**Kick-off: six-axis robot arm, 3 kg class**

Our customer runs about forty assembly and machine-tending cells, and repairs them with its own fitters. It wants a floor-mounted, six-axis articulated robot arm to move small parts between trays, fixtures and machines. We plan 300 a year.

What it has to do:
- Payload 3 kg with gripper, centre of mass up to 80 mm in front of the tool flange and 50 mm beside its axis.
- Reach 778 mm from the waist axis to the wrist centre.
- Travel: waist at least 300° in all, wrist roll ±170°, wrist bend ±105°.
- Waist, shoulder and elbow at 150°/s or more. Repeatability ±0.05 mm.
- Tool face to ISO 9409-1-31.5-4-M5. Air at 6 bar and tool signals must be available near the wrist.

Where it stands:
- The foot gets a 250 × 250 mm plot and M8 bolts; higher up it may overhang. Two people lift it, so 45 kg at most.
- Trays and parts pass close by. Nothing on the arm may snag.
- Our present controller feeds it: 200 V for the motors, 24 V for brakes, one power and one signal connector.

Safety and upkeep:
- The arm must not sag when power fails.
- Waist, shoulder and elbow need mechanical end stops that survive a full-speed hit with payload.
- The fitters must be able to regrease the four largest joints without opening the arm. Position must survive three months switched off.

Money: €9,000 to build, and no more than €80,000 for patterns and tools over the whole arm.

We have milling, turning, sheet metal, welding, painting and assembly in house. Suppliers cover castings of every kind, forgings, mouldings, gears, plating and electronics.

# The design

**What the reach costs in torque**

I start with link lengths, because they set every torque. A 330 mm upper arm, a forearm of 372 mm offset 93 mm from the elbow, and a shoulder 65 mm ahead of the waist give 65 + 330 + √(372² + 93²) = 778 mm. The flange lies 66 mm beyond the wrist centre.

With the arm straight out, and links of roughly 5, 6, 4 and 1 kg from upper arm to wrist, the shoulder holds 9.81 × (5 × 0.165 + 6 × 0.36 + 4 × 0.57 + 1 × 0.71 + 3 × 0.86) = 84 N m. The elbow holds 9.81 × (6 × 0.03 + 4 × 0.25 + 1 × 0.38 + 3 × 0.53) = 31 N m. Wrist roll and bend see about 4.7 N m with the load off centre, and the flange 3 × 9.81 × 0.05 = 1.5 N m.

Repeatability chooses the gears. At the flange's 844 mm radius, one arc minute of backlash is 0.25 mm, well outside the ±0.05 mm allowed, so ordinary planetary gearboxes are out. I take strain-wave reducers with crossed roller output bearings on all six axes.

| Axis | Needs, static | Rated / peak | Drive |
|---|---|---|---|
| J1 waist | none | 95 / 280 N m | 400 W, 100:1 |
| J2 shoulder | 84 N m | 95 / 280 N m | 400 W, 100:1 |
| J3 elbow | 31 N m | 40 / 82 N m | 200 W, 100:1 |
| J4 roll | 4.7 N m | 9 / 27 N m | 100 W, 80:1 |
| J5 bend | 4.7 N m | 5.4 / 19 N m | 50 W, 100:1 |
| J6 flange | 1.5 N m | 3.3 / 8.3 N m | 30 W, 50:1 |

At 3,000 rpm, 100:1 gives 180°/s. I estimate the stretched arm with its reflected rotor at 13.6 kg m² about the waist, so 280 N m brings it to speed in about 0.15 s.

**Hiding the cables**

Nothing may snag, so the harness has to run inside, through the joints. One way is an ordinary motor beside each axis, with a belt. In the shoulder a 60 mm motor beside a 28 mm cable tube reaches 74 mm from the axis before any wall, and each joint gains a belt for the fitters to replace. The other way is a hollow motor in line with the reducer. That fits a 144 mm shoulder drum and a 132 mm elbow drum. I choose it for J1 to J4.

Each cartridge has a turned aluminium adapter that carries the front bearing, the shaft seal and the reducer. A turned housing holds the frameless stator, and a steel rotor shaft runs in two ball bearings. A lined aluminium tube turns with the output and keeps the harness off the spinning shaft, with 1 mm clear all round. Its lined bore is about 24 mm at J1 and J2, 20 at J3 and 15 at J4. The price is that the motor proper changes only as a cartridge, with the arm parted at that joint; J1's means lifting the arm off the pedestal.

The upper arm stands on one side only. A fork would need a second bearing and hub at each joint, and it would close the drum ends through which the motors are reached. The forearm comes back to the middle plane, so with the wrist straight the weight's sideways moment on the shoulder bearing is only about 14 kg × 9.81 × 0.065 m = 9 N m. Starting and stopping the waist adds far more, which I must still work out against its rating.

The J5 motor is 87 mm long with brake and encoder, and the fork leaves 55 mm for the wrist. It therefore lies across the forearm and drives through a toothed belt on 111 mm centres. Peak pull is only 0.19 N m / 11.5 mm = 17 N before losses, which a 6 mm belt should carry; its maker's rating is yet to be checked. The J6 motor is slim enough to sit in the wrist body.

The harness rises through J1, J2, J3 and J4. Apart from the air tube, it parts at three plugs and an earth screw under the upper arm cover, so half of it can be replaced. For the wrist roll it runs free for at least 530 mm between clamps, so ±190° is about 360° per metre. At J5 there is no length for that. The J6 leads and the earth cross as three flat tapes wound in a closed acetal cassette. Air and signals end at a port on top of the forearm.

**Structure for 300 a year**

The links are hollow boxes with bearing seats, which suits casting. There are twelve castings counting caps and covers. Dies at an assumed €30,000 each would cost €360,000 against the €80,000 allowed. Milling from solid needs no tooling but wastes most of each block and takes many machine hours. So it is sand-cast A356 with milled seats, 6 to 7 mm walls on most links, and draft on the outside faces.

In plain bending the upper arm has strength to spare. The forward stop pushes with about 9.7 kN at 88 mm, or 854 N m. Even if the open channel, with I about 1.4 × 10⁶ mm⁴, took all of that, the bending stress would be 854,000 × 42 / (1.4 × 10⁶) = 26 MPa, against about 80 MPa yield for A356 as cast. The notch beside that bumper raises it locally, by an amount to be worked out. Twist of the open section comes on top and is still to be tested.

Motor adapters, motor housings and cable tubes are turned from 6061. Panels are laser-cut sheet. The acetal pieces are turned and milled, because a mould would eat into the same tooling money.

The foot is 200 mm wide and 220 mm long. To keep it that short, the rear bolts sit in niches in the pedestal's sides.

**Stopping a moving arm**

At 180°/s the stretched arm carries ½ × 13.6 × 3.14² = 67 J. A urethane pad of 490 N/mm takes that in 16.5 mm and ends at 8 kN. The pad is 50 mm long. Standing in the dog's path at 88.5 mm radius, one pad on each side would cost 32° each. With 17° for the dog and the web between the pads, that leaves about 278° of waist travel, short of 300°. I bury the pads in a pocket and put a steel slider between them, with only its narrow nose in the dog's path. Contact then comes at ±171.5°, just past the controller's ±170°.

The shoulder has two urethane bumpers on steel blocks let into the upper arm. The elbow has a 10 mm pin that meets pads inside the arm's hub. J4 to J6 have controller limits only.

**Assembly and service**

Motors are built first as closed units, then joined to their reducers. The waist drive hangs under the shoulder and is lowered into the pedestal with it. The shoulder cartridge, upper arm, and elbow with forearm and wrist follow. The harness is drawn through plug by plug, then clamped, and covers go on last.

J1 to J4 each have a grease inlet and outlet under plugs that are reached from outside. J5 and J6 are greased for life. The belt is behind one cover with six screws, and one bolt tensions it. The J6 motor unplugs under the wrist lid. Two lithium cells behind the connector panel keep the turn counters: 2 × 2.4 Ah / 0.4 mA = 12,000 h.

**Check against the brief**

- Payload 3 kg: met on static torque at full stretch. J2 and J5 are closest to their ratings, both near 88%. Motor heat over a working cycle is still to be calculated. If J6's brake makes the wrist longer by (5.4 − 4.7) / (3 × 9.81) = 0.024 m, J5 has nothing left.
- Reach: met, 778 mm.
- Travel: met, with waist 340°, roll ±190°, bend ±120°.
- Speed: met, 180°/s on the first three axes.
- Repeatability ±0.05 mm: to be tested.
- Tool face, air and signals: met, with four M5 on 31.5 mm, and a 6 bar outlet and 8-pole socket 158 mm behind the wrist centre.
- Foot: met, 200 × 220 mm, on four M8 bolts.
- Mass: met on both estimates. An arm of this class comes to about 34 kg and my sum of the pieces to about 38 kg, against 45 allowed.
- Nothing to snag: met for the arm's own cables, which all run inside. Missed for the gripper's lead and hose, which run outside from the forearm port, itself 6 mm proud, and for the two shoulder bumpers, whose blocks stand 27 mm out from the upper arm's inner face. Before release the blocks need sloped guards, whose clearance past the drum and turntable is to be worked out. Screw heads on the moving links are sunk: laid on the surface, those at the wrist's front would stand 3 mm out. The arm cover has M3 screws, because M4 heads would stand up to 1.3 mm out of its edge. Missed too for J2's two grease plugs, which stand 0.8 mm out of the drum: they are 6 mm long, and the wall over the motor adapter is 5.4 mm. A shorter plug or a recess in the adapter has to be worked out. On the pedestal's back the connector panel's screw heads stand 4 mm out, among receptacles that stand out 18 mm. That is a miss as well: panel and port each need a sloped hood. The J6 drive is not hollow, so I ask the buyer: may the lead and hose pass its trays in one smooth sleeve?
- Controller connection: met, one power and one signal receptacle.
- No sag: J1 to J5 have brakes. Before losses J2's holds 2.4 × 100 = 240 N m against 84, J3's 100 against 31 and J4's 26 against 4.7; the drop while they close is to be measured. J5's must hold over 4.7 / 100 = 0.047 N m, a rating I have yet to fix, and acts through the belt, so a broken belt would let the wrist drop, perhaps onto a fitter's hand. Before release that brake must move to the reducer's input shaft, under a deeper belt cover; I have yet to check that the belt can still be changed past its mount. J6 has none, so a lopsided load can turn the flange. Missed there; I gave the brake up for a short wrist. By then J6 too needs a motor with a brake that holds well over 1.5 / 50 = 0.03 N m, on J5's brake output, because the power connector has only one of its 41 poles free. The longer wrist, J5's load, that output's current and the extra wires across J5 must be worked out. None of the changes due before release is in the model yet: it still has J2's proud grease plugs, bumper blocks without guards, panel and port without hoods, J5's brake on its motor and no brake on J6.
- End stops: to be tested. I estimate up to 590 N m through the J2 gear with the arm folded, against about 650 it bears for a moment. That margin is thin, and leaves out a motor still driving into the stop: for that, a longer bumper has to be worked out.
- Regreasing: met for J1 to J4.
- Three months unpowered: met on the cells' capacity, about 16 months.
- €9,000 and €80,000: not costed; suppliers' quotes and our own workshop hours must be summed before release. Sand casting, sheet and turned parts serve both; four hollow motors work against the first.

design.py (build123d, millimetres) builds the pieces and their assembly, and ends with product, the parts list, where each made piece names the folder of its shop programs. Part 1 of 5:

FILE: design.py
"""Six-axis articulated robot arm, 3 kg payload, 778 mm reach to the wrist centre."""

import functools
import math
from collections import defaultdict
from typing import NamedTuple

from build123d import *


# Each link above the pedestal is drawn in its own frame: x forward, y along the shoulder axis, z up.
X, Y, Z = Vector(1, 0, 0), Vector(0, 1, 0), Vector(0, 0, 1)

# ---------------------------------------------------------------- axes
SHOULDER_X, SHOULDER_Z = 65, 322
UPPER_ARM = 330
ELBOW_OFFSET = 93
FOREARM = 372
FLANGE_X = 66
POSE = {"J1": 36, "J2": -41, "J3": 40.5, "J4": 0, "J5": 38, "J6": 0}
RANGE = {"J1": (-170, 170), "J2": (-90, 130), "J3": (-110, 60), "J4": (-190, 190), "J5": (-120, 120), "J6": (-360, 360)}

# ---------------------------------------------------------------- castings and fits
DRAFT = 1.2
STOCK = 2
WALL, COVER_WALL, BLEND = 6, 4, 4
PRINT = 22  # how far a core stands out of its casting
LEAD_IN = 0.5
EDGE_BREAK = 0.3  # on the cut edges of the castings that a hand meets
PILOT_PLAY, SEAT_PLAY, BOND_LINE, BEARING_GRIP, PIN_GRIP = 0.04, 0.1, 0.04, 0.01, 0.03  # on the diameter
PITCH = {2.5: 0.45, 3: 0.5, 4: 0.7, 5: 0.8, 6: 1, 8: 1.25, 10: 1}  # M10 is fine-pitched
TAP_DRILL = {2.5: 2.05, 3: 2.5, 4: 3.3, 5: 4.2, 6: 5, 8: 6.8, 10: 9}
CLEARANCE = {2.5: 2.9, 3: 3.4, 4: 4.5, 5: 5.5, 6: 6.6, 8: 9}
COUNTERBORE = {3: 6.2, 4: 7.6, 5: 9.2, 8: 14}
CAP_HEAD = {2.5: (4.5, 2), 3: (5.5, 2.5), 4: (7, 3), 5: (8.5, 4), 6: (10, 5), 8: (13, 6)}  # ISO 4762: head, key
DRILL_POINT = 140
# The outputs of J1 and J2 are centred by their pilots and clocked by a diamond pin, whose hole may lie 0.08 nearer to the axis or further from it
DIAMOND_PIN, DIAMOND_HEAD = (4.02, 10), (3.98, 4.5, 1, 2.8)  # shank (4 p6, in a hole reamed 4 H7) and whole length; diameter and length of the head, width of its lands and of its waist
EARTH_THREAD, EARTH_L, EARTH_WASHER = 4, 10, 0.9  # earth screws
LUG_T, LUG_TILT, LUG_D, LUG_BARREL = 0.8, 45, 4.2, (Vector(5.8, 0, 1.9), 5.5)  # their lugs; start and length of the barrel
MARK = 2  # width and depth of the zero marks: at an axis's zero a blade of this thickness drops into the marks of both its links
GREASE_PLUG = (8, 6)  # thread and length of the inlet and outlet plugs in the castings


# ---------------------------------------------------------------- hollow drives of J1 to J4
class Drive(NamedTuple):
    """z runs along the axis toward the output, from the back of the circular spline."""

    size: int
    ratio: int
    watts: int
    height: float  # of the reducer
    ring_d: float  # output ring
    ring_w: float
    ring_pcd: float
    ring_screws: int
    screw: float  # in the output ring and the circular spline
    spline_d: float
    spline_pcd: float
    spline_screws: int
    cup_d: float  # flexspline
    adapter_d: float
    adapter_t: float
    adapter_pcd: float
    adapter_screw: float
    motor_d: float
    stator_d: float
    rotor_d: float
    stack: float
    bearing: tuple  # number, bore, outside, width
    seal_d: float
    o_ring: tuple  # bore, cord
    nose_d: float  # both ends of the rotor shaft
    bore: float
    tube: tuple  # outside, wall
    set_screw: float
    brake_l: float
    encoder_l: float
    tie_pcd: float  # screws of the brake and of the encoder
    tie: tuple  # thread and length of the brake's
    plug_d: float  # of the encoder
    holding: float  # N m of the brake
    wave_spring: tuple  # strip, newtons as fitted
    lead: float  # three phases and earth
    lengths: tuple  # of the screws of the circular spline, the motor and the encoder
    seat_angles: tuple  # of the screws from the casting, on either side of the grease port
    drain: tuple  # angle from the grease inlet to the outlet; bore and cord of its O-ring

    flange_t = property(lambda s: s.screw + (s.screw < 5))
    hub_d = property(lambda s: s.nose_d + 2 * s.set_screw + 2)
    port = property(lambda s: s.set_screw + 2)
    stator_end = property(lambda s: STATOR_Z - s.stack)
    rear_bearing = property(lambda s: s.stator_end - WINDING_ROOM)
    journal = property(lambda s: s.bearing[1] + BEARING_GRIP)
    driver_d = property(lambda s: s.bearing[1] - 0.2)  # where two flats drive the wave generator, and two more the brake
    across = property(lambda s: s.nose_d + 0.4)
    code_hub = property(lambda s: s.bearing[1] + 4)
    encoder_spigot = property(lambda s: s.tie_pcd - 8)
    tail_shoulder = property(lambda s: s.rear_bearing - s.bearing[3] - 0.5)
    boss_end = property(lambda s: BEARING_Z - s.bearing[3])
    spring_floor = property(lambda s: s.rear_bearing - s.bearing[3] - SPRING_ROOM)
    motor_end = property(lambda s: s.rear_bearing - END_WALL)
    brake_shoulder = property(lambda s: s.motor_end - 1.5)
    brake_end = property(lambda s: s.motor_end - s.brake_l)
    code_screw = property(lambda s: s.brake_end - 9)
    encoder_end = property(lambda s: s.brake_end - s.encoder_l)
    tube_end = property(lambda s: s.encoder_end - 4)
    tube_pilot = property(lambda s: s.tube[0] + 1)
    tube_pcd = property(lambda s: s.nose_d + 7)
    tube_flange = property(lambda s: s.nose_d + 14)
    tube_top = property(lambda s: s.height + TUBE_FLANGE_T)
    nose_end = property(lambda s: s.height - s.flange_t - 2)
    spline_w = property(lambda s: s.height - s.ring_w - 4)
    dowel = property(lambda s: s.set_screw)
    shoulder_d = property(lambda s: math.ceil(0.64 * s.bearing[1] + 0.36 * s.bearing[2] + 0.2))


BALL_R, SEAL_W, SPRING_ROOM, SPRING_WAVES = 1.6, 4, 1.5, 5
GUIDE_T, GUIDE_PLAY, TUBE_FLANGE_T, TUBE_PILOT_L, TUBE_SCREWS = 2, 0.2, 3, 4, 3
DRIVER_Z, SET_SCREW_Z, HUB_Z, SEAL_Z, BEARING_Z, LEAD_Z, STATOR_Z = 1, -5.5, -9, -9.5, -15, -26, -30
WINDINGS, WINDING_ROOM, WINDING_GAP, STATOR_STOP = (4, 2.5), 5, 2.5, 0.5  # end windings at the front and the rear; least air between them and the metal; shoulder behind the stack
END_WALL, PILOT_H, AIR_GAP, FLAT_DEPTH, SLIP, TUBE_CHAMFER, LINER_T, LINER_GRIP = 12, 2, 0.5, 0.5, 0.02, 0.3, 0.5, 0.14
BIG = Drive(32, 100, 400, 42, 140, 22, 128, 12, 5, 110, 100, 8, 82, 132, 14, 120, 5, 90, 80, 51, 40, ("6808", 40, 52, 7), 47, (88, 1.5), 36, 30, (28, 1.5), 4, 26, 18, 72, (4, 30), 8, 2.4, (0.4, 80), 5, (25, 16, 25), (30, 70, 110, 150), (90, 4, 1.5))
MID = Drive(20, 100, 200, 33, 90, 18, 84, 12, 3, 70, 62, 8, 52, 88, 12, 79, 4, 55, 51, 36, 46, ("6706", 30, 37, 4), 37, (54, 1), 28, 25, (23, 1), 3, 22, 18, 47, (3, 25), 7, 1, (0.3, 25), 4, (20, 12, 25), (22.5, 67.5, 112.5, 157.5), (-90, 2.5, 1))
SMALL = Drive(17, 80, 100, 31, 80, 18, 74, 8, 3, 60, 54, 8, 44, 76, 12, 68, 4, 47, 43, 31, 40, ("6705", 25, 32, 4), 32, (46, 1), 23, 20, (18, 1), 3, 16, 14, 40, (3, 20), 6, 0.32, (0.3, 25), 4, (20, 12, 20), (22.5, 55, 125, 157.5), (90, 2.5, 1))
TIE_COUNT, BRAKE_PHASE, CODE_SCREW_ANGLE, ENCODER_ANGLE, PLUG_IN, PLUG_OUT = 3, 30, 60, 180, 6, 12
MOTOR_PLUG = (12, 30)  # in-line plug of a stator and its brake; it lies on the encoder and fits no encoder socket
PORT_ANGLES = {"J1": 0, "J2": 0, "J3": 80, "J4": -90}  # where each drive's grease inlet and motor lead point
BULKHEAD = 8  # the wall that a motor adapter is screwed to
J1_FACE_Z, J2_FACE_Y, J3_FACE_Y, J4_FACE_X = 226, -76, -79, 89  # output faces

# ---------------------------------------------------------------- pedestal
FOOT_W, FOOT_L, FOOT_T, FOOT_STOCK = 200, 220, 18, 4.5
COLUMN_R, COLUMN_HALF, COLUMN_REAR = 106, 88, 108
COLUMN_CHAMFER = ((66, -95), (COLUMN_HALF, -42))
COLLAR_R, COLLAR_Z, PEDESTAL_TOP = 108, 199, 233
HEAD_REAR, HEAD_Z, HEAD_ROOT_Z = 145, 207, 163  # overhang at the back
NICHE_X, NICHE_Y, NICHE_Z = 64, (16, 102), 92
BOLT_X, BOLT_Y, BOLT_SEAT_Z = 74, (-98, 91), 14
BOLT_L = 25
FOOT_PIN, FOOT_PIN_D = (94, 71), 6
PEDESTAL_WALL, FLOOR_Z = 7, 13
WELL_R, WELL_FLOOR, TRACK_R, TRACK_Z = 75, 14, 98, 222  # reducer well and the waist stop's track
# Waist stop: a dog under the turntable meets the nose of a steel slider between two urethane pads, 1.5 degrees past either limit.
# A pad (55 MPa, 490 N/mm) takes the 67 J of the stretched arm and its rotor at full speed in 16.5 mm, with 8 kN at the end.
# That puts 410 N m through the gear, and 510 with the arm folded; it bears 650 for a moment
STOP_R, STOP_POCKET, STOP_FLOOR, STOP_CORNER, STOP_PLAY = 88.5, (80, 103), 194, 4.2, 0.3
DOG_R, DOG_HALF, NOSE_HALF = 96.5, 4.5, 4  # the halves are angles
WAIST_PAD, WAIST_PAD_ANGLE = (16, 50, 28), 28  # across, along and up
HATCH_D, HATCH_PLATE_D, HATCH_PCD, HATCH_Z = 140, 162, 151, 5
OUTLET_Y, OUTLET_SEAT, OUTLET_BOSS = 112, 12, 20  # the grease outlet of J1 lies in a spot face above the panel
PANEL_Y, PANEL_Z, PANEL_W, PANEL_H, PANEL_T, PANEL_LAP = 110, 92, 112, 132, 2, 12

# ---------------------------------------------------------------- shoulder
TABLE_R, TABLE_Z, TABLE_RIM_Z, TABLE_BOSS_R = 105, 234, 242, 74
DRUM_R, DRUM_Y = 72, (-51, 60)
NECK_R, NECK_TOP, SHOULDER_FLOOR, END_FACE_LEDGE = 75, 325, 248, 2
SHOULDER_CAP_END, CAP_EDGE, CAP_SPIGOT, CAP_LIP, CAP_PLAY = 147, 18, 3, 4, 0.2
SHOULDER_LUG_PCD, ELBOW_LUG_PCD, LUG_R, LUG_L = 116, 104, 6, 16
NECK_SCREWS = ((-36, 265), (-19, 256))  # x, z of the blanked threads for the transport bracket, on the flat of the neck
DRUM_SCREWS, DRUM_SCREW_ANGLE = (-28, 52), -20  # y of the blanked threads for a user's cable clips, on top of the drum
EYEBOLTS, EYEBOLT_Z, EYEBOLT_SEAT, EYEBOLT_DEPTH = [(-28, -6), (-28, 24)], 323.5, 21, 16  # for two DIN 580 M8
# Shoulder stop: two urethane bumpers lie across the upper arm's inner face, each on a steel block that is let into it. A degree past either limit,
# one lands square on a rib under the drum, or the other on a step in the neck. Each takes 70 J (arm, payload, rotor and their fall) in 9 degrees:
# 14.5 mm and 9.7 kN forward, 18.5 mm and 7.7 kN backward. That puts 520 N m at most through the gear, and 590 with the arm folded
BUMPER, BUMPER_STUD, BUMPER_Y, BUMPER_GAP = (25, 40), (6, 10), -38, 1  # diameter and length; thread and length; its axis; degrees
BUMPERS = {"Front": (23, 88, 95), "Rear": (-46, 117, 90)}  # x and z of the free face, on the upper arm; Shore A
STOP_BLOCK, STOP_BLOCK_CORNER = (12, 26, 26, 14), 4.5  # thickness of the upstand; length, width and thickness of the foot
STOP_BOLT_X, STOP_BOLT_Y = 16, -76.5  # from the upstand; seat of the head
STEP_Y = -20
TABLE_RELIEF = [(63, 252), (93, 222)]  # the turntable's corner is cut back to this line, for the bumper's stroke
ARM_RELIEF = (42, 88, 20, 17)  # x, z, width and depth of the notch in the arm's inner edge that clears the pedestal's collar on that stroke

# ---------------------------------------------------------------- upper arm
ARM_INNER, ARM_CREASE, ARM_OUTER, ARM_CROWN = -52, -96, -110, -120
ARM_HALF, ARM_END_R = 41, 37
J2_HUB = (75, -81, -101)  # radius, y of the rim, y where the cone meets the arm
J3_HUB = (66, -73, -91)
J2_HEAD_Y, J3_HEAD_Y = -81, -84.5  # floors of the counterbores
ARM_SCREW_X, ARM_SCREW_PITCH, ARM_SCREW_Y = 31.5, 86, -112.2
ARM_RIBS, ARM_RIB_Y, ARM_DECK_Y, ARM_DECK_R = (137, 247), -92, -86, (81, 67)
# The harness parts between its two clamps, in three plugs, no two keyed alike, that are tied to a holder on a third rib
RELAY_PLUG, RELAY_X, RELAY_Z, RELAY_RIB, RELAY_HOLDER, ARM_STUD_X = (15, 36), -4, 174, 198, (34, 22, 3), 22.5
RELAYS = [("power", ("P3", "P4", "B4", "B3")), ("signal", ("E6", "E3", "E5", "tool", "E4")), ("power", ("P5", "B5", "P6"))]  # their leads, in order round each
RELAY_TIE_Z, RELAY_LEADS_R = -11, 3.6  # from the rib; where the leads enter

# ---------------------------------------------------------------- elbow
ELBOW_R, ELBOW_Y, ELBOW_CAP_END = 66, (-51, 51), 146
ELBOW_REAR, ELBOW_FRONT, ELBOW_COVER_END = -68, 86, -110
BLOCK = [(-70, 47.5, 38, 130, 14), (-40, 49.5, 22, 139.5, 20), (0, 50.4, 18, 141.5, 20), (12, 50.1, 19, 141.2, 20), (58, 47, 31, 140.2, 16), (89, 45, 47, 139.5, 13)]  # x, half width, bottom, top, corner
ELBOW_COVER_TIP = (35, 49, 107, 10)
J4_MARK_R = 44.5
ELBOW_COVER_SCREWS = (37, (50, 119))  # half spacing, heights
CHIN, CHIN_T, CHIN_R = (78, 12), 21, 87.5  # its nose holds the grease way of J3
# Elbow stop: a pin in the elbow meets a urethane pad on one of two lugs in the upper arm's hub, past either limit
ELBOW_PIN, ELBOW_PIN_R, ELBOW_PIN_IN, ELBOW_PAD, ELBOW_STOP_T, OVERRUN = (10, 32), 52, 17, (12, 35, 14), 14, 1.5
ELBOW_PAD_NOSE, ELBOW_PAD_ROOM = 14, 0.5  # from the pad's struck end to where it lies along the pin's path; play in its recess in the hub's wall

# ---------------------------------------------------------------- forearm
FOREARM_REAR, FOREARM_STEP, FOREARM_FLANGE_HALF = 87, 99, 45
FOREARM_HALF, COVER_HALF = 37, 50
FOREARM_TOP = [(240, 48, 200), (315, 45, 200), (406, 35, 22)]  # x, z, radius
FOREARM_NOSE = 409.5
CHEEK_Y, CROTCH_X = 27.5, 301
FOREARM_SCREWS = [(213, 41), (306, 38.5), (403, 0), (306, -38.5), (213, -41)]
FOREARM_SCREW_Y = 40
BELT_COVER_SCREWS = [*FOREARM_SCREWS[:2], (397, 26), (397, -26), *FOREARM_SCREWS[3:]]
HOOD, HOOD_Y = [(217, 36, 12), (300, 36, 60), (398, 25, 20)], 63  # over the belt, on the far cover: x, z, radius
WEB_Y, MOTOR_PAD_Y, FOREARM_STUD = (22, 29.5), 28, (164, -31)
PORT_X, PORT_L, PORT_W, PORT_T, PORT_Z, PORT_HOLE = 214, 44, 48, 5, 46, 30

# ---------------------------------------------------------------- wrist
WRIST_HALF, WRIST_FLAT, WRIST_TOP, WRIST_BOTTOM, WRIST_FRONT = 26, 15, 41, -41, 38
WRIST_BACK = [(-49, WRIST_TOP), (-61, 15), (-61, -14), (-42, WRIST_BOTTOM)]
WRIST_WALL, WRIST_BEVEL = 5, 13
LID_X, LID_SCREW_X, LID_SCREW_Y, LID_T = (-47, 32), (-42, 26), 10, 3
J5_FACE_Y, J5_BOSS_Y, J5_SEAT_Y, J5_OUTPUT_D, J5_BODY_D, J5_FLANGE_D, J5_FLANGE_T = 21, 13.5, 33, 30, 43, 55, 11  # flat size 14 unit
J5_CUP_D, J5_INPUT_BOSS, J5_FLANGE_PCD, J5_OUTPUT_PCD, J5_RATIO, J6_RATIO = 35.6, (22, 5), 49, 22, 100, 50
RING_PLAY, RING_SHOULDER, RING_T = 0.2, 2, 3  # the J5 support bearing finds its own place across and along the axis
RING_BEARING, RING_BORE, RING_HOLE, RING_SEAT_Y, ACCESS_D = ("6807", 35, 47, 7), 30, 16, -25, 7  # the plugs of J6 pass RING_HOLE
WRIST_STUD, WRIST_SHELF, WRIST_MARK_Z = (11, 0, 28), (5, 20), 36  # the earth stud stands under the lid, on a shelf (x, z) over the J6 motor
BELT_PITCH, PULLEY_TEETH, BELT_TEETH, BELT_W, PULLEY_Y, PULLEY_W, PULLEY_BORE = 3, 24, 98, 6, 49.8, 8, 6  # HTD 3M
J5_MOTOR_X = FOREARM - (BELT_TEETH - PULLEY_TEETH) * BELT_PITCH / 2
J5_MOTOR, J6_MOTOR = (40, 30, 46, 4), (25, 20, 28, 3)  # square, spigot, bolt circle, thread
J5_MOTOR_L, J6_MOTOR_L = (42, 27, 18), (54, 0, 16)  # stator, brake, encoder
PLATE_T, PLATE_X, PLATE_HALF, PLATE_SLOTS, PLATE_TRAVEL = 3, (-36, 29), 32, ((-21, 21), 27), 4  # J5 motor plate
PILLAR_L, PILLAR_THREAD = 15, 6  # the plate stands on four pillars
J5_MOTOR_Y = MOTOR_PAD_Y + PILLAR_L
TENSION_X, TENSION_Y, TENSION_BLOCK = 204, 37.5, (12, 14, 28)
J6_MOTOR_X, J6_SPLINE_X, J6_ADAPTER_X, J6_FACE_X = 25, 35, 43, 55
J6_BOSS_D, J6_SPLINE_D, J6_SPLINE_PCD, J6_RING_D, J6_RING_PCD, J6_SCREWS = 44, 40, 34.5, 52, 47, (14, 29)
J6_MOTOR_FLANGE = 5  # its screws go in from behind, so that their holes end short of the grease
J6_SOCKETS, ANGLED_PLUG = {"P6": (-19, 6), "E6": (-32.5, 5)}, (3, 9, 6.5)  # on top of the motor, under the lid: x, diameter; depth, height and height of the lead
TOOL_SPIGOT, TOOL_RECESS, TOOL_PCD, TOOL_PIN = 40, 20, 31.5, 5  # ISO 9409-1-31.5-4-M5

# ---------------------------------------------------------------- connector panel and battery board
RECEPTACLES = {"Motor": (21, -33), "Signal": (-21, -33)}  # x and height on the panel
RECEPTACLE_D, AIR_INLET, EARTH_SCREW = {"Motor": 32, "Signal": 28}, (-36, -7), (35, -3.5)
BOARD_W, BOARD_H, BOARD_T, BOARD_AT, BOARD_HOLES, BOARD_LIFT = 80, 48, 1.6, (0, 26), (36, 20), 8
ENCODER_SOCKETS = [(x, y) for y in (17, 7) for x in (-19, 0, 19)]  # J1 to J6, on the board
SIGNAL_HEADER, CELL_SOCKETS = (0, -4), [(-24, -17), (24, -17)]
CELL_D, CELL_L = 14.3, 50.3  # IEC AA
SHELF_W, SHELF_L, SHELF_H, SHELF_T, SHELF_Z, SHELF_SCREW = 54, 45, 13, 2, -13, (15, -4)  # battery bracket
CELL_PLACES, TIE_W, TIE_T = (18, 18 + CELL_D), 4, 1
SADDLE_R, SADDLE_PITCH, SADDLE_W, SADDLE_T, SQUEEZE = 10, 36, 9, 1.5, 0.5  # harness clamps, and how far they squeeze their rubber liners
BUNDLES = {"base": (18.1, 0, 0), "arm": (16.5, 1.4, 0.5), "forearm": (12.9, 3, -1.4), "J4": (8.2, 0, 0)}  # diameter and middle of the harness
SLEEVE = (19.5, 16)  # split rubber round the harness, under the tie of J3
PORT_SOCKET_Y, PORT_AIR_Y = -6, 8
COUPLERS, COUPLER_X, COUPLER_L = {"E5": 7, "P5": 10, "P6": 9, "E6": 8, "tool": 6}, 132, 24  # in-line plugs of the wrist's motors and the tool socket: no two are of one size
COUPLER_TIE = (138, 24)  # x and z of the holes in the forearm's web for their tie
# The leads of J6 cross J5 as three flat tapes (power with its earth core, encoder, the wrist's own earth), wound together like a clock spring in a closed cassette.
# Between drum and wall they allow 370 degrees, of which J5 uses 240; they bend on 13 mm, which is 50 thicknesses
TAPE, TAPE_TURNS, LEAD_D = (5, 0.25), 2.75, 4
TAPE_LEADS = {"P6": (4.5, 50), "E6": (0, 170), "earth": (-4.5, 290)}  # height at the cassette's mouth, angle in the hub's hole
CASSETTE_ROOM, CASSETTE_WALL, CASSETTE_TAIL, CASSETTE_SCREWS = (43, 6.9), 1.5, -48, [(-38, -15), (-38, 15)]
SPLICE_X, SPLICE_W = -32, 14
HUB_D, HUB_ROOM, HUB_HOLE, HUB_FLANGE_T, HUB_SPIGOT, HUB_GRIP = 26, 20, 10, 1.2, 6, 0.1


# ================================================================ sketches
def outline(plane, corners):
    """A face on the plane through corners (u, v) or (u, v, radius)."""
    points = [plane.from_local_coords((c[0], c[1], 0)) for c in corners]
    turns = []
    for k, (corner, here) in enumerate(zip(corners, points)):
        back, on = (points[k - 1] - here).normalized(), (points[(k + 1) % len(points)] - here).normalized()
        radius, half = corner[2] if len(corner) > 2 else 0, math.radians(back.get_angle(on)) / 2
        reach, crown = radius / math.tan(half), radius / math.sin(half) - radius
        turns.append((here + back * reach, here + (back + on).normalized() * crown, here + on * reach) if radius else (here,))
    edges = []
    for turn, following in zip(turns, turns[1:] + turns[:1]):
        if len(turn) == 3:
            edges.append(Edge.make_three_point_arc(*turn))
        if (following[0] - turn[-1]).length > 1e-5:
            edges.append(Edge.make_line(turn[-1], following[0]))
    face = Face(Wire(edges))
    return face if face.normal_at().dot(plane.z_dir) > 0 else -face


def oblong(u0, u1, v0, v1, radius=0):
    return [(u0, v0, radius), (u1, v0, radius), (u1, v1, radius), (u0, v1, radius)]


def both_sides(corners):
    """Corners on the +u side, and their mirror images."""
    return [*corners, *((-c[0], *c[1:]) for c in reversed(corners) if c[0])]


def top_and_bottom(corners):
    """Corners on the +v side, and their mirror images."""
    return [*corners, *((c[0], -c[1], *c[2:]) for c in reversed(corners) if c[1])]


def inset(corners, by):
    """The same corners, moved inward."""
    points = [Vector(c[0], c[1]) for c in corners]
    way = math.copysign(1, sum(a.cross(b).Z for a, b in zip(points, points[1:] + points[:1])))
    moved = []
    for k, (corner, here) in enumerate(zip(corners, points)):
        a, b = (Z.cross(step.normalized()) * way for step in (here - points[k - 1], points[(k + 1) % len(points)] - here))
        spot = here + (a + b) * (by / (1 + a.dot(b)))
        moved.append((spot.X, spot.Y, max(corner[2] - by, 2) if len(corner) > 2 and corner[2] else 0))
    return moved


def at_x(x):
    """u is y, v is z."""
    return Plane.YZ.offset(x)


def at_y(y):
    """u is x, v is z; it looks toward -y."""
    return Plane.XZ.offset(-y)


def at_z(z):
    return Plane.XY.offset(z)


def slope(length):
    return length * math.tan(math.radians(DRAFT))


def turn(profile, axis=Axis.Z, mode=Mode.ADD):
    """Revolves corners (radius, along) about the axis, with the seam off the parting planes."""
    seam = Plane(axis.position, z_dir=axis.direction).rotated(tuple(axis.direction * 37)).x_dir
    revolve(outline(Plane(axis.position, x_dir=seam, z_dir=seam.cross(axis.direction)), profile), axis, mode=mode)


def sleeve(bore, outside, start, end, axis=Axis.Z, mode=Mode.ADD):
    turn(oblong(bore / 2, outside / 2, start, end), axis, mode)


def bevelled(r0, r1, z0, z1, size):
    """A ring's section with its outer edges chamfered."""
    return [(r0, z0), (r1 - size, z0), (r1, z0 + size), (r1, z1 - size), (r1 - size, z1), (r0, z1)]


def lug(r, reach):
    """A screw boss that flares out to a wall, reach away along u."""
    return [(reach, -r - reach / 2), (reach, r + reach / 2), (-r, 0.8 * r, 0.7 * r), (-r, -0.8 * r, 0.7 * r)]


def facing(point, out):
    return Location(Plane(point, z_dir=out))


def at_angles(centre, out, pcd, angles):
    """Points on a bolt circle. Angles count from +x about Z, and from +z about X and Y."""
    first = X if abs(out.Z) > 0.5 else Z
    second = Vector(*map(abs, out)).cross(first)
    return [Vector(centre) + (first * math.cos(math.radians(a)) + second * math.sin(math.radians(a))) * (pcd / 2) for a in angles]


def circle(centre, out, pcd, count, phase=0.0, without=()):
    angles = [phase + 360 * k / count for k in range(count)]
    return at_angles(centre, out, pcd, [a for a in angles if round(a) not in without])


def radial(out, angle):
    return at_angles((0, 0, 0), out, 2, [angle])[0]


def axis_frame(origin, out, angle=0.0):
    """A frame with z along out, and x at that angle."""
    return Location(Plane(origin, x_dir=radial(out, angle), z_dir=out))


def sector(z, radii, middle, half, beyond=0, corner=0):
    """Part of a ring about Z. Its ends are parallel to the radii at middle +- half degrees, and lie beyond them."""
    with BuildSketch(at_z(z)) as sketch:
        Circle(radii[1])
        Circle(radii[0], mode=Mode.SUBTRACT)
        for side in (-1, 1):
            inward = radial(Z, middle + side * (half - 90))
            split(bisect_by=Plane(inward * -beyond, z_dir=inward))
        if corner:
            fillet(sketch.edges().filter_by(GeomType.LINE).vertices(), corner)
    return sketch.sketch.face()


# ================================================================ holes
class Holes(NamedTuple):
    """Equal holes. Each point is a mouth, or the face that a screw's head bears on; out points away from the metal."""

    name: str
    kind: str  # drill, tap, ream, bore, or back for a face cut from behind
    points: list
    out: Vector
    d: float
    depth: float
    head_d: float = 0  # counterbore above the point
    head_h: float = 0
    lead_in: float = 0
    cored: float = 0  # the hole that is there before

    drill_d = property(lambda s: TAP_DRILL[s.d] if s.kind == "tap" else round(s.d) - (0.5 if s.d > 13 else 0.2) if s.kind == "ream" else s.d)
    drill_depth = property(lambda s: s.depth + (3 * PITCH[s.d] if s.kind == "tap" else 1 * (s.kind == "ream")))
    point = property(lambda s: s.drill_d / 2 / math.tan(math.radians(DRILL_POINT / 2)) * (s.kind in ("drill", "tap", "ream")))


def tapped(name, points, out, size, depth, spot=(0, 0)):
    return Holes(name, "tap", points, out, size, depth, *spot)


def through(name, points, out, size, depth, sunk=0):
    return Holes(name, "drill", points, out, CLEARANCE[size], depth + 1, COUNTERBORE[size] if sunk else 0, sunk)


def bored(name, point, out, d, depth, cored=0, lead_in=LEAD_IN):
    return Holes(name, "bore", [Vector(point)], out, d, depth, lead_in=lead_in, cored=cored)


def dowelled(name, points, out, d, depth):
    return Holes(name, "ream", points, out, d, depth, lead_in=0.3)


def cut(holes):
    """Cuts a table of holes out of the part that is being built."""
    for h in holes.values():
        r, core = h.d / 2, h.drill_d / 2
        mouth = [(0, h.head_h), (h.head_d / 2, h.head_h), (h.head_d / 2, 0), (r, 0)] if h.head_d else [(0, 0), (r + h.lead_in, 0), (r, -h.lead_in)][:3 if h.lead_in else 2]
        step = [(core, -h.depth), (core, -h.drill_depth)] if core < r else []
        tool = Solid.revolve(outline(Plane.XZ, [*mouth, (r, -h.depth), *step, (0, -h.drill_depth - h.point)]), 360, Axis.Z).rotate(Axis.Z, 37)
        add([tool.moved(facing(p, h.out)) for p in h.points], mode=Mode.SUBTRACT, clean=False)


class Notches(NamedTuple):
    """Slots that run out over an edge. Each run goes from the middle of its round end, on the floor, into the air."""

    name: str
    runs: list
    out: Vector
    width: float
    depth: float


def notch(*tables):
    for n in tables:
        for start, end in n.runs:
            plan = [(-n.width / 2, -n.width / 2, n.width / 2), ((end - start).length, -n.width / 2), ((end - start).length, n.width / 2), (-n.width / 2, n.width / 2, n.width / 2)]
            extrude(outline(Plane(start, x_dir=end - start, z_dir=n.out), plan), n.depth, mode=Mode.SUBTRACT)


def zero_mark(axis, point, out, run, depth=MARK):
    start = Vector(point) - out * depth
    return Notches(f"Zero mark of {axis}", [(start, start + run)], out, MARK, depth)


def rim_notches(name, points, rim_d, width, depth):
    """From points on a bolt circle about Z, outward."""
    ways = [Vector(p.X, p.Y) for p in points]
    return Notches(name, [(p, p + w.normalized() * (rim_d / 2 - w.length + 1)) for p, w in zip(points, ways)], Z, width, depth)


def earth_stud(points, out, depth, spot=(0, 0)):
    return tapped("Earth stud", points, out, EARTH_THREAD, depth, spot)


def seat_screws(s, centre, out, port=0):
    return at_angles(centre, out, s.adapter_pcd, sorted(port + side * a for a in s.seat_angles for side in (-1, 1)))


def drive_seat(name, s, face, out, mouth, walls):
    """The holes in a casting for the drive whose output face lies at face.
    mouth is how far the metal stands out from the seat, walls the radii that it reaches over the grease inlet and the outlet."""
    seat, inlet = Vector(face) - out * (s.height + s.adapter_t), radial(out, PORT_ANGLES[name])
    back, cored = seat - out * BULKHEAD, s.spline_d - 2 * STOCK
    holes = {
        f"{name} seat": bored(f"{name} adapter seat", seat + out * mouth, out, s.adapter_d, mouth, cored),
        f"{name} bore": bored(f"{name} motor passage", seat, out, s.spline_d + 0.6, BULKHEAD + STOCK + 1, cored),
        f"{name} back": Holes(f"{name} screw face", "back", [back], out, s.adapter_pcd + COUNTERBORE[s.adapter_screw] + 1, STOCK + 1, cored=s.spline_d),
        f"{name} screws": through(f"{name} adapter screws", seat_screws(s, seat, out, PORT_ANGLES[name]), out, s.adapter_screw, BULKHEAD),
    }
    for kind, port, wall_r in zip(("inlet", "outlet"), (inlet, inlet.rotate(Axis((0, 0, 0), out), s.drain[0])), walls):
        plug = [seat + out * (s.adapter_t + SET_SCREW_Z) + port * wall_r]
        holes[f"{name} {kind}"] = tapped(f"{name} grease {kind}", plug, port, GREASE_PLUG[0], GREASE_PLUG[1] + 7)
        holes[f"{name} {kind} way"] = Holes(f"Way to the {name} grease {kind}", "drill", plug, port, TAP_DRILL[GREASE_PLUG[0]], max(wall_r - s.adapter_d / 2 + 1, 17))
    return holes


def seat_core(s, face, mouth):
    """(radius, along) of the core through a drive's seat, from outside inward; along counts toward the output."""
    seat = face - s.height - s.adapter_t
    r_seat, r_bore = s.adapter_d / 2 - STOCK, s.spline_d / 2 - STOCK
    return [(r_seat, seat + mouth), (r_seat, seat + STOCK, 2), (r_bore, seat + STOCK), (r_bore, seat - BULKHEAD - STOCK)]


# ================================================================ pedestal
J1_SEAT_Z = J1_FACE_Z - BIG.height - BIG.adapter_t
PANEL_SCREWS = [(u * (PANEL_W - PANEL_LAP) / 2, v * (PANEL_H - PANEL_LAP) / 2) for u in (-1, 1) for v in (-1, 1)]
BOLT_SEATS = [oblong(y - 14.5, y + 14.5, BOLT_SEAT_Z, BOLT_SEAT_Z + 10, 4.5) if y < 0 else oblong(y - 12, y + 10.5, BOLT_SEAT_Z, BOLT_SEAT_Z + 10, 3.5) for y in BOLT_Y]
BOLT_SEAT_X = BOLT_X - 7.5
PEDESTAL_HOLES = {
    "track": bored("Stop track", (0, 0, PEDESTAL_TOP), Z, 2 * TRACK_R, PEDESTAL_TOP - TRACK_Z, 2 * WELL_R),
    **drive_seat("J1", BIG, (0, 0, J1_FACE_Z), Z, WELL_FLOOR, (COLUMN_HALF, OUTLET_Y)),
    "earth": earth_stud(circle((0, 0, J1_SEAT_Z), Z, BIG.adapter_pcd, 1, 230), Z, BULKHEAD + 1.5),
    "hatch": bored("Bottom plate recess", (0, 0, 0), -Z, HATCH_PLATE_D + 1, HATCH_Z, HATCH_D),
    "hatch screws": tapped("Bottom plate screws", circle((0, 0, HATCH_Z), Z, HATCH_PCD, 4, 45), -Z, 4, FLOOR_Z - HATCH_Z + 1.5),
    "bolts": through("Floor bolts", [Vector(x, y, 0) for x in (-BOLT_X, BOLT_X) for y in BOLT_Y], -Z, 8, FOOT_T),
    "pins": Holes("Locating pins", "drill", [Vector(x * FOOT_PIN[0], FOOT_PIN[1], 0) for x in (-1, 1)], -Z, FOOT_PIN_D, FOOT_T + 1),
    "panel screws": tapped("Panel screws", [Vector(u, PANEL_Y, PANEL_Z + v) for u, v in PANEL_SCREWS], Y, 4, 13),
}
PEDESTAL_HOLES["J1 outlet"] = PEDESTAL_HOLES["J1 outlet"]._replace(head_d=OUTLET_SEAT, head_h=15)
PEDESTAL_MARK = zero_mark("J1", (COLLAR_R, 0, PEDESTAL_TOP - 8), X, Z * 10)
WAIST_PADS = [Rot(0, 0, 90 + side * WAIST_PAD_ANGLE) * Pos(STOP_R, 0, STOP_FLOOR) for side in (-1, 1)]


def stop_pocket(stock=0):
    return sector(STOP_FLOOR + stock, (STOP_POCKET[0] + stock, STOP_POCKET[1] - stock), 90, WAIST_PAD_ANGLE, WAIST_PAD[1] / 2 - stock, STOP_CORNER)


def column_plan(wall=0):
    with BuildSketch() as plan:
        Circle(COLUMN_R - wall)
        Rectangle(2 * COLUMN_R, 2 * COLUMN_R, align=(Align.CENTER, Align.MIN))
        corners = [(0, -160), *COLUMN_CHAMFER, (COLUMN_HALF, COLUMN_REAR - slope(COLUMN_HALF)), (0, COLUMN_REAR)]
        add(outline(Plane.XY, inset(both_sides(corners), wall)), mode=Mode.INTERSECT)
        fillet([v for v in plan.vertices() if abs(v.X) > 1], 4)
    return plan.sketch


def niches(wall=0):
    """Room for the rear floor bolts."""
    floor = FOOT_T - slope(NICHE_X)
    corners = [(NICHE_Y[0] + 1 - wall, floor - 3 * wall, 3), (NICHE_Y[1] - 0.5 + wall, floor - 3 * wall, 0), (NICHE_Y[1] - 0.5 + wall, NICHE_Z + wall, 6), (NICHE_Y[0] + 1 - wall, NICHE_Z + wall, 6 + wall)]
    with BuildPart() as p:
        extrude(outline(at_x(NICHE_X - wall), corners), FOOT_W / 2, taper=-DRAFT)
        mirror(about=Plane.YZ)
    return p.part


@functools.cache
def pedestal_body():
    top = PEDESTAL_TOP + STOCK + slope(COLLAR_R)
    with BuildPart() as p:
        extrude(column_plan().moved(Pos(0, 0, FLOOR_Z)), COLLAR_Z + 5 - FLOOR_Z)
        turn([(0, COLLAR_Z - 8), (COLUMN_HALF - 4, COLLAR_Z - 8), (COLLAR_R, COLLAR_Z, 2), (COLLAR_R, top + 1), (0, top + 1)])
        head = [(20, HEAD_ROOT_Z), (COLUMN_REAR - 3, HEAD_ROOT_Z), (HEAD_REAR + 1, HEAD_Z, 12), (HEAD_REAR + 1, PEDESTAL_TOP - 0.3, 3), (20, PEDESTAL_TOP - 0.3)]
        extrude(outline(at_x(0), head), COLUMN_HALF, both=True, taper=DRAFT)
        extrude(outline(at_x(0), oblong(-150, 160, 0, top)), 120, both=True, taper=DRAFT, mode=Mode.INTERSECT)
        with BuildPart():
            loft([column_plan(-flare).moved(Pos(0, 0, FOOT_T + rise)) for flare, rise in ((3.5, -3), (1.2, 0.5), (-0.1, 5))], ruled=True)
            split(bisect_by=at_y(50), keep=Keep.TOP)
        # Pad for the connector panel
        pad = oblong(COLUMN_REAR - 6, PANEL_Y + STOCK + 1, PANEL_Z - PANEL_H / 2 - 2, PANEL_Z + PANEL_H / 2 + 2)
        extrude(outline(at_x(0), pad), PANEL_W / 2 + 1, both=True, taper=DRAFT)
        add(niches(), mode=Mode.SUBTRACT)
        foot = oblong(-FOOT_L / 2, FOOT_L / 2, -PRINT, FOOT_T)
        extrude(outline(at_x(0), foot), FOOT_W / 2, both=True, taper=DRAFT)
        fillet([e for e in p.edges() if abs(abs(e.center().X) - FOOT_W / 2) < 0.01 and abs(e.center().Y) > 100 and e.center().Z < FOOT_T], 3)
    return p.part


@functools.cache
def pedestal_core():
    wall, deck = PEDESTAL_WALL, TRACK_Z - PEDESTAL_WALL
    back = J1_SEAT_Z - BULKHEAD - STOCK
    with BuildPart() as p:
        extrude(column_plan(wall).moved(Pos(0, 0, FLOOR_Z)), deck - FLOOR_Z)
        fillet(p.edges().filter_by(Plane.XY), 3)
        head = [(90, HEAD_ROOT_Z + 3), (COLUMN_REAR - 10, HEAD_ROOT_Z + 3), (HEAD_REAR - wall, HEAD_Z + 3, 6), (HEAD_REAR - wall, PEDESTAL_TOP - wall - 1, 4), (TRACK_R + wall, PEDESTAL_TOP - wall - 1, 4), (TRACK_R + wall, deck - 2), (90, deck - 2)]
        extrude(outline(at_x(0), head), COLUMN_HALF - wall - 2, both=True)
        turn([(0, COLLAR_Z), (COLUMN_HALF - wall, COLLAR_Z), (COLLAR_R - wall, COLLAR_Z + 6, 3), (COLLAR_R - wall, deck + 0.5, 3), (0, deck + 0.5)])
        add(niches(WALL), mode=Mode.SUBTRACT)
        turn([(0, back), (BIG.adapter_d / 2 + 8, back, 4), (WELL_R + wall + 2, back + 24), (WELL_R + wall + 2, deck + 1), (0, deck + 1)], mode=Mode.SUBTRACT)
        # Walls of the stop's pocket, and the bosses for the grease ways
        extrude(stop_pocket(-wall), PEDESTAL_TOP - STOP_FLOOR + wall, mode=Mode.SUBTRACT)
        ports = (0, 0, PEDESTAL_HOLES["J1 inlet"].points[0].Z)
        sleeve(0, 18, BIG.adapter_d / 2, COLUMN_HALF, Axis(ports, X), Mode.SUBTRACT)
        sleeve(0, OUTLET_BOSS, BIG.adapter_d / 2, OUTLET_Y + 10, Axis(ports, Y), Mode.SUBTRACT)
        r_track = TRACK_R - STOCK
        turn([(0, PEDESTAL_TOP + 2 * PRINT), (r_track, PEDESTAL_TOP + 2 * PRINT), (r_track, TRACK_Z + STOCK, 2), (WELL_R, TRACK_Z + STOCK), (WELL_R, J1_SEAT_Z + WELL_FLOOR, 3), *seat_core(BIG, J1_FACE_Z, WELL_FLOOR)[:-1], (BIG.spline_d / 2 - STOCK, back - 5), (0, back - 5)])
        extrude(stop_pocket(STOCK), PEDESTAL_TOP + 2 * PRINT - STOP_FLOOR)
        sleeve(0, HATCH_D, -FOOT_STOCK - 1, FLOOR_Z + 1)
        window = (PANEL_H / 2 - PANEL_LAP, PANEL_W / 2 - PANEL_LAP)
        extrude(outline(at_y(COLUMN_REAR - 15), both_sides([(0, PANEL_Z - window[0] - 1), (window[1], PANEL_Z - window[0], 4), (window[1], PANEL_Z + window[0], 4), (0, PANEL_Z + window[0] + 1)])), -15 - 2 * PRINT)
        extrude(outline(at_x(0), [(-150, -PRINT - 4), (PANEL_Y + PRINT, -PRINT - 4), (PANEL_Y + PRINT, HEAD_ROOT_Z), (160, HEAD_ROOT_Z + 10), (160, PEDESTAL_TOP + PRINT + 4), (-150, PEDESTAL_TOP + PRINT + 4)]), 120, both=True, taper=DRAFT, mode=Mode.INTERSECT)
        # The lower print covers the whole foot, so that the casting stands flat
        with BuildPart():
            add(pedestal_body())
            split(bisect_by=at_z(-FOOT_STOCK), keep=Keep.BOTTOM)
    return p.part


def make_pedestal():
    with BuildPart() as p:
        add(pedestal_body())
        add(pedestal_core(), mode=Mode.SUBTRACT)
        extrude(outline(at_z(0), oblong(-150, 150, -150, 200)), PEDESTAL_TOP, mode=Mode.INTERSECT)
        extrude(outline(at_y(PANEL_Y), oblong(-70, 70, FOOT_T + 2, HEAD_ROOT_Z - 1)), -6, mode=Mode.SUBTRACT)
        for seat in BOLT_SEATS:
            for side in (-1, 1):
                extrude(outline(at_x(side * BOLT_SEAT_X), seat), side * 40, mode=Mode.SUBTRACT)
        extrude(stop_pocket(), PEDESTAL_TOP - STOP_FLOOR, mode=Mode.SUBTRACT)
        cut(PEDESTAL_HOLES)
        notch(PEDESTAL_MARK)
    return p.part


def slider_plan(z=0):
    return sector(z, (STOP_POCKET[0] + STOP_PLAY, STOP_POCKET[1] - STOP_PLAY), 90, WAIST_PAD_ANGLE, -WAIST_PAD[1] / 2)


def slider_nose():
    return sector(WAIST_PAD[2], (STOP_POCKET[0] + STOP_PLAY, DOG_R), 90, NOSE_HALF)


def make_stop_slider():
    # The turntable keeps it in its pocket
    with BuildPart() as p:
        extrude(slider_plan(), WAIST_PAD[2])
        extrude(slider_nose(), PEDESTAL_TOP - STOP_FLOOR - WAIST_PAD[2])
    return p.part


# ================================================================ shoulder
J2_AXIS = Axis((SHOULDER_X, 0, SHOULDER_Z), Y)
J2_SEAT_Y = J2_FACE_Y + BIG.height + BIG.adapter_t
SHOULDER_LUGS = circle((SHOULDER_X, DRUM_Y[1], SHOULDER_Z), Y, SHOULDER_LUG_PCD, 4, 45)
SHOULDER_HOLES = {
    "pilot": bored("J1 output pilot", (0, 0, J1_FACE_Z - PILOT_H), -Z, BIG.ring_d, PILOT_H),
    "cables": bored("Cable way", (0, 0, J1_FACE_Z), -Z, BIG.tube_flange + 2, SHOULDER_FLOOR - J1_FACE_Z + 1),
    "ring screws": tapped("J1 output screws", circle((0, 0, J1_FACE_Z), Z, BIG.ring_pcd, BIG.ring_screws, 15), -Z, BIG.screw, 10),
    "dowel": dowelled("J1 output dowel", circle((0, 0, J1_FACE_Z), Z, BIG.ring_pcd, 1, 7.5), -Z, 4, 6),
    **drive_seat("J2", BIG, (SHOULDER_X, J2_FACE_Y, SHOULDER_Z), -Y, J2_SEAT_Y - DRUM_Y[0], (DRUM_R + 0.2, DRUM_R + 0.2)),
    "bracket M5": tapped("Transport bracket, upper", [Vector(NECK_SCREWS[0][0], DRUM_Y[0], NECK_SCREWS[0][1])], -Y, 5, 10)._replace(lead_in=3.1),
    "bracket M6": tapped("Transport bracket, lower", [Vector(NECK_SCREWS[1][0], DRUM_Y[0], NECK_SCREWS[1][1])], -Y, 6, 10),
    "clip": tapped("User's cable clips", [J2_AXIS.position + Y * y + radial(Y, DRUM_SCREW_ANGLE) * (DRUM_R - slope(abs(y))) for y in DRUM_SCREWS], radial(Y, DRUM_SCREW_ANGLE), 4, WALL + 1),
    "eyebolts": tapped("Eyebolts", [Vector(x, y, EYEBOLT_Z) for x, y in EYEBOLTS], Z, 8, EYEBOLT_DEPTH, (EYEBOLT_SEAT, 5)),
    "earth": earth_stud(circle((SHOULDER_X, J2_SEAT_Y, SHOULDER_Z), Y, BIG.adapter_pcd, 1, 270), -Y, BULKHEAD + 1.5),
    "cap": bored("Cap register", (SHOULDER_X, DRUM_Y[1], SHOULDER_Z), Y, 2 * (DRUM_R - CAP_LIP), CAP_SPIGOT + 1, SHOULDER_LUG_PCD - 2 * LUG_R - 4),
    "cap screws": tapped("Cap screws", [p - Y * (CAP_SPIGOT + 1) for p in SHOULDER_LUGS], Y, 5, 14.5),
}


def on_arm(x, z, angle):
    """x and z in the shoulder of a point of the upper arm, with J2 at that angle."""
    point = J2_AXIS.position + Vector(x, 0, z).rotate(Axis.Y, angle)
    return point.X, point.Z


STEP_Z = round(on_arm(BUMPERS["Rear"][0], BUMPERS["Rear"][1] + BUMPER[0] / 2, RANGE["J2"][0] - BUMPER_GAP)[1], 1)
LAND = [on_arm(BUMPERS["Front"][0] + behind, BUMPERS["Front"][1] + along, RANGE["J2"][1] + BUMPER_GAP) for behind, along in ((12, 13), (0, 13), (0, -25))]
SHOULDER_MARKS = {"J1": zero_mark("J1", (0, TABLE_R, TABLE_RIM_Z + 2), Y, Z * -12), "J2": zero_mark("J2", (SHOULDER_X + DRUM_R - 3, DRUM_Y[0], SHOULDER_Z), -Y, X * 4)}


def boss_and_dog(z):
    """What stands down from the turntable."""
    with BuildSketch(at_z(z)) as sketch:
        Circle(TABLE_BOSS_R)
        add(sector(0, (TABLE_BOSS_R - 1, DOG_R), 0, DOG_HALF))
        fillet(sketch.edges().filter_by(GeomType.LINE).vertices().group_by(Axis.X)[0], STOP_CORNER)
    return sketch.sketch.face()


def lugs(axis, points, r_wall):
    """Takes the lugs for a cap's screws out of a core."""
    for point in points:
        outward = Vector(point.X - axis.position.X, 0, point.Z - axis.position.Z)
        plane = Plane(point + Y * STOCK, x_dir=outward, z_dir=-Y)
        reach = r_wall - outward.length + 3
        extrude(outline(plane, [(reach, -LUG_R - 2), (reach, LUG_R + 2), (-LUG_R, LUG_R - 1, 4), (-LUG_R, 1 - LUG_R, 4)]), LUG_L + STOCK, mode=Mode.SUBTRACT)

@functools.cache
def shoulder_body():
    near, far = DRUM_Y[0] - STOCK, DRUM_Y[1] + STOCK
    under = TABLE_Z - STOCK - slope(TABLE_R)
    with BuildPart() as p:
        turn([(0, TABLE_Z), (NECK_R, TABLE_Z), (NECK_R, NECK_TOP - 3, 22), (0, NECK_TOP + 3)])
        corner = math.sqrt(TABLE_R**2 - near**2) - 3
        foot = [(20, near), (corner, near), (TABLE_R - 2, -28, 60), (TABLE_R - 0.5, 0), (TABLE_R - 0.5 - slope(far), far), (20, far)]
        extrude(outline(at_z(under - 2), foot), SHOULDER_Z - 30 - under)
        extrude(outline(at_y(near), oblong(-150, 150, 200, 400)), near - far, mode=Mode.INTERSECT)
        turn([(0, near), (DRUM_R - slope(-near), near), (DRUM_R, 0), (DRUM_R - slope(far), far), (0, far)], J2_AXIS)
        fillet([e for e in p.edges(Select.NEW) if e.center().X < 20 and e.center().Z > 300 and e.geom_type == GeomType.BSPLINE], BLEND)
        turn([(0, under - 2), (TABLE_R, under - 2), (TABLE_R, TABLE_RIM_Z - 1, 2), (0, TABLE_RIM_Z + 8)])
        fillet([e for e in p.edges(Select.NEW) if e.geom_type == GeomType.CIRCLE and abs(e.radius - NECK_R) < 0.01], BLEND)
        # Lands of the shoulder stop
        extrude(outline(at_y(0), [(NECK_R, LAND[0][1]), *LAND, (NECK_R, LAND[-1][1])]), -DRUM_Y[0] - LEAD_IN, taper=DRAFT)
        with BuildPart(mode=Mode.SUBTRACT):
            extrude(outline(at_y(STEP_Y), oblong(-NECK_R - 5, 20, STEP_Z, SHOULDER_Z + 30)), STEP_Y - near + 1, taper=-DRAFT)
            turn([(0, near - 2), (DRUM_R - slope(2 - near), near - 2), (DRUM_R, 0), (0, 0)], J2_AXIS, Mode.SUBTRACT)
        extrude(outline(at_y(0), oblong(-150, 160, under, 420)), 120, both=True, taper=DRAFT, mode=Mode.INTERSECT)
        with BuildPart():
            sleeve(0, 2 * (TABLE_BOSS_R + STOCK), J1_FACE_Z - 10, TABLE_Z)
            extrude(outline(at_z(J1_FACE_Z - 10), top_and_bottom([(TABLE_BOSS_R - 5, 10), (DOG_R + STOCK - 0.5, 10), (DOG_R + STOCK, 0)])), TABLE_Z - J1_FACE_Z + 10)
            extrude(outline(at_y(0), oblong(-150, 150, J1_FACE_Z - PILOT_H - STOCK - slope(TABLE_BOSS_R), 300)), 120, both=True, taper=DRAFT, mode=Mode.INTERSECT)
    return p.part


@functools.cache
def shoulder_core():
    inner, back = DRUM_R - WALL, J2_SEAT_Y + BULKHEAD + STOCK
    near, far = DRUM_Y[0] - STOCK, DRUM_Y[1] + STOCK
    with BuildPart() as p:
        turn([(0, SHOULDER_FLOOR), (NECK_R - WALL, SHOULDER_FLOOR, 4), (NECK_R - WALL, NECK_TOP - 3 - WALL, 16), (0, NECK_TOP + 3 - WALL)])
        extrude(outline(at_y(DRUM_Y[0] + WALL + 2), oblong(-100, 42, 200, 400)), DRUM_Y[0] - DRUM_Y[1] + 2 * WALL + 2, mode=Mode.INTERSECT)
        sleeve(0, 2 * DRUM_R, near, back, J2_AXIS, Mode.SUBTRACT)
        # Metal under the stop's step and round the eyebolts
        extrude(outline(at_x(-NECK_R), oblong(near - 5, STEP_Y + WALL, STEP_Z - 2 * WALL, 400, 4)), 2 * NECK_R, mode=Mode.SUBTRACT)
        for x, y in EYEBOLTS:
            turn([(0, -EYEBOLT_DEPTH - 8), (EYEBOLT_SEAT / 2 - 1, -EYEBOLT_DEPTH - 8, 3), (EYEBOLT_SEAT / 2, 0), (0, 0)], Axis((x, y, EYEBOLT_Z), Z), Mode.SUBTRACT)
        seat = [(c[0], -c[1], *c[2:]) for c in seat_core(BIG, -J2_FACE_Y, J2_SEAT_Y - near)]
        turn([(0, near - PRINT), (seat[0][0] - 2, near - PRINT), *seat, (inner, back), (inner - 0.5, far), (inner - 2.5, far + PRINT), (0, far + PRINT)], J2_AXIS)
        lugs(J2_AXIS, SHOULDER_LUGS, inner)
    return p.part


def make_shoulder():
    with BuildPart() as p:
        add(shoulder_body())
        add(shoulder_core(), mode=Mode.SUBTRACT)
        with BuildPart(mode=Mode.SUBTRACT):
            sleeve(0, 280, 200, TABLE_Z)
            extrude(boss_and_dog(TABLE_Z), J1_FACE_Z - PILOT_H - TABLE_Z, mode=Mode.SUBTRACT)
        # The two end faces stop above the turntable
        extrude(outline(at_y(DRUM_Y[0]), oblong(-100, 150, TABLE_RIM_Z + END_FACE_LEDGE, 400)), 25, mode=Mode.SUBTRACT)
        extrude(outline(at_y(DRUM_Y[1]), oblong(-100, 150, TABLE_RIM_Z + END_FACE_LEDGE, 400)), -25, mode=Mode.SUBTRACT)
        extrude(outline(at_y(DRUM_Y[0]), [*TABLE_RELIEF, (TABLE_RELIEF[1][0], TABLE_RELIEF[0][1])]), 25, mode=Mode.SUBTRACT)
        cut(SHOULDER_HOLES)
        notch(*SHOULDER_MARKS.values())
    return p.part


# ================================================================ drum caps
class Cap(NamedTuple):
    """z runs from the joint face to the closed end."""

    radius: float
    length: float
    register: float
    pcd: float
    screw: tuple  # thread, length

    head_z = property(lambda s: s.screw[1] - CAP_SPIGOT - 1 - 12)
    holes = property(lambda s: {"screws": through("Cap screws", circle((0, 0, s.head_z), Z, s.pcd, 4, 45), Z, s.screw[0], 9, s.length - s.head_z + 1)})


SHOULDER_CAP = Cap(DRUM_R - slope(DRUM_Y[1]), SHOULDER_CAP_END - DRUM_Y[1], SHOULDER_HOLES["cap"].d, SHOULDER_LUG_PCD, (5, 90))
ELBOW_CAP = Cap(ELBOW_R, ELBOW_CAP_END - ELBOW_Y[1], 2 * (ELBOW_R - CAP_LIP), ELBOW_LUG_PCD, (5, 90))


@functools.cache
def cap_body(c):
    mouth = -CAP_SPIGOT - STOCK
    with BuildPart() as p:
        turn([(0, mouth), (c.radius + slope(-mouth), mouth), (c.radius - slope(c.length), c.length, CAP_EDGE), (0, c.length)])
    return p.part


@functools.cache
def cap_core(c):
    mouth, inner, end = -CAP_SPIGOT - STOCK, c.register / 2 - 2.4, c.length - COVER_WALL - 0.5
    with BuildPart() as p:
        turn([(0, mouth - PRINT), (inner - 2, mouth - PRINT), (inner, mouth), (inner - slope(end), end, CAP_EDGE - 4), (0, end)])
        # Bosses under the screw heads
        for point in c.holes["screws"].points:
            plane = Plane((point.X, point.Y, c.length), x_dir=(point.X, point.Y, 0), z_dir=-Z)
            reach = inner - c.pcd / 2
            extrude(outline(plane, [(reach + 3, -11), (reach + 3, 11), (-9, 8, 6), (-9, -8, 6)]), c.length - c.head_z + 6, taper=2, mode=Mode.SUBTRACT)
    return p.part


def make_cap(c):
    r = (c.register - CAP_PLAY) / 2
    with BuildPart() as p:
        add(cap_body(c))
        add(cap_core(c), mode=Mode.SUBTRACT)
        turn([(0, -10), (0, -CAP_SPIGOT), (r - LEAD_IN, -CAP_SPIGOT), (r, LEAD_IN - CAP_SPIGOT), (r, 0), (c.radius + 5, 0), (c.radius + 5, -10)], mode=Mode.SUBTRACT)
        cut(c.holes)
    return p.part


def make_shoulder_cap():
    return make_cap(SHOULDER_CAP)


def make_elbow_cap():
    return make_cap(ELBOW_CAP)


# ================================================================ upper arm
ARM_AXES = (Axis.Y, Axis((0, 0, UPPER_ARM), Y))
ARM_SCREWS = [(x, UPPER_ARM / 2 + k * ARM_SCREW_PITCH) for x in (-ARM_SCREW_X, ARM_SCREW_X) for k in range(-2, 3)]
# The stop blocks' frames: x runs from the upstand along the bumper, z stands on the arm's inner face
STOP_BLOCKS = {name: Plane((x - math.copysign(BUMPER[1], x), ARM_INNER, z), x_dir=X * x, z_dir=Y) for name, (x, z, _) in BUMPERS.items()}
STOP_BLOCK_TOP = BUMPER_Y - ARM_INNER + STOP_BLOCK[2] / 2
STOP_BLOCK_HOLES = {
    "stud": tapped("Bumper's stud", [Vector(-STOP_BLOCK[0], 0, BUMPER_Y - ARM_INNER)], -X, BUMPER_STUD[0], STOP_BLOCK[0] + 2),
    "bolt": tapped("Fixing bolt", [Vector(STOP_BOLT_X, 0, -STOP_BLOCK[3])], -Z, 8, STOP_BLOCK[3] + 2.5),
}
RELAY_SCREWS = [(x * (RELAY_HOLDER[0] / 2 - 6), 0) for x in (-1, 1)]
ARM_HOLES = {
    "J2 room": bored("J2 output recess", (0, ARM_INNER, 0), Y, BIG.ring_d + 1, ARM_INNER - J2_FACE_Y - 4, 120),
    "J2 pilot": bored("J2 output pilot", (0, J2_FACE_Y + 4, 0), Y, BIG.ring_d, 4, lead_in=0.3),
    "J2 cables": bored("J2 cable way", (0, J2_FACE_Y, 0), Y, BIG.tube_flange + 2, J2_FACE_Y - ARM_DECK_Y + 1),
    "J2 dowel": dowelled("J2 output dowel", circle((0, J2_FACE_Y, 0), Y, BIG.ring_pcd, 1, 22.5), Y, 4, 6),
    "J3 pilot": bored("J3 output pilot", (0, J3_FACE_Y + 5, UPPER_ARM), Y, MID.ring_d, 5),
    "J3 cables": bored("J3 cable way", (0, J3_FACE_Y, UPPER_ARM), Y, MID.tube_flange + 2, J3_FACE_Y - ARM_DECK_Y + 1),
    "J3 dowel": dowelled("J3 output dowel", circle((0, J3_FACE_Y, UPPER_ARM), Y, MID.ring_pcd, 1, 127.5), Y, 3, 5),
    "J2 screws": through("J2 output screws", circle((0, J2_HEAD_Y, 0), Y, BIG.ring_pcd, BIG.ring_screws, 0, (30, 330)), -Y, BIG.screw, J2_FACE_Y - J2_HEAD_Y, 14),
    "J3 screws": through("J3 output screws", circle((0, J3_HEAD_Y, UPPER_ARM), Y, MID.ring_pcd, MID.ring_screws, 15, (135, 225)), -Y, MID.screw, J3_FACE_Y - J3_HEAD_Y, 30),
    "cover screws": tapped("Cover screws", [Vector(x, ARM_OUTER, z) for x, z in ARM_SCREWS], -Y, 3, 9),
    "clamp screws": tapped("Harness clamps", [Vector(x * SADDLE_PITCH / 2, ARM_RIB_Y, z) for x in (-1, 1) for z in ARM_RIBS], -Y, 3, 8),
    "holder screws": tapped("Holder of the plugs", [Vector(RELAY_X + x, ARM_RIB_Y, RELAY_RIB) for x, _ in RELAY_SCREWS], -Y, 3, 8),
    "earth": earth_stud([Vector(ARM_STUD_X, ARM_RIB_Y + 1.6, RELAY_RIB)], -Y, 10, (14, 3)),
    "stop bolts": through("Stop blocks", [plane.from_local_coords((STOP_BOLT_X, 0, STOP_BOLT_Y - ARM_INNER)) for plane in STOP_BLOCKS.values()], -Y, 8, ARM_INNER - STOP_BLOCK[3] - STOP_BOLT_Y, 12),
}
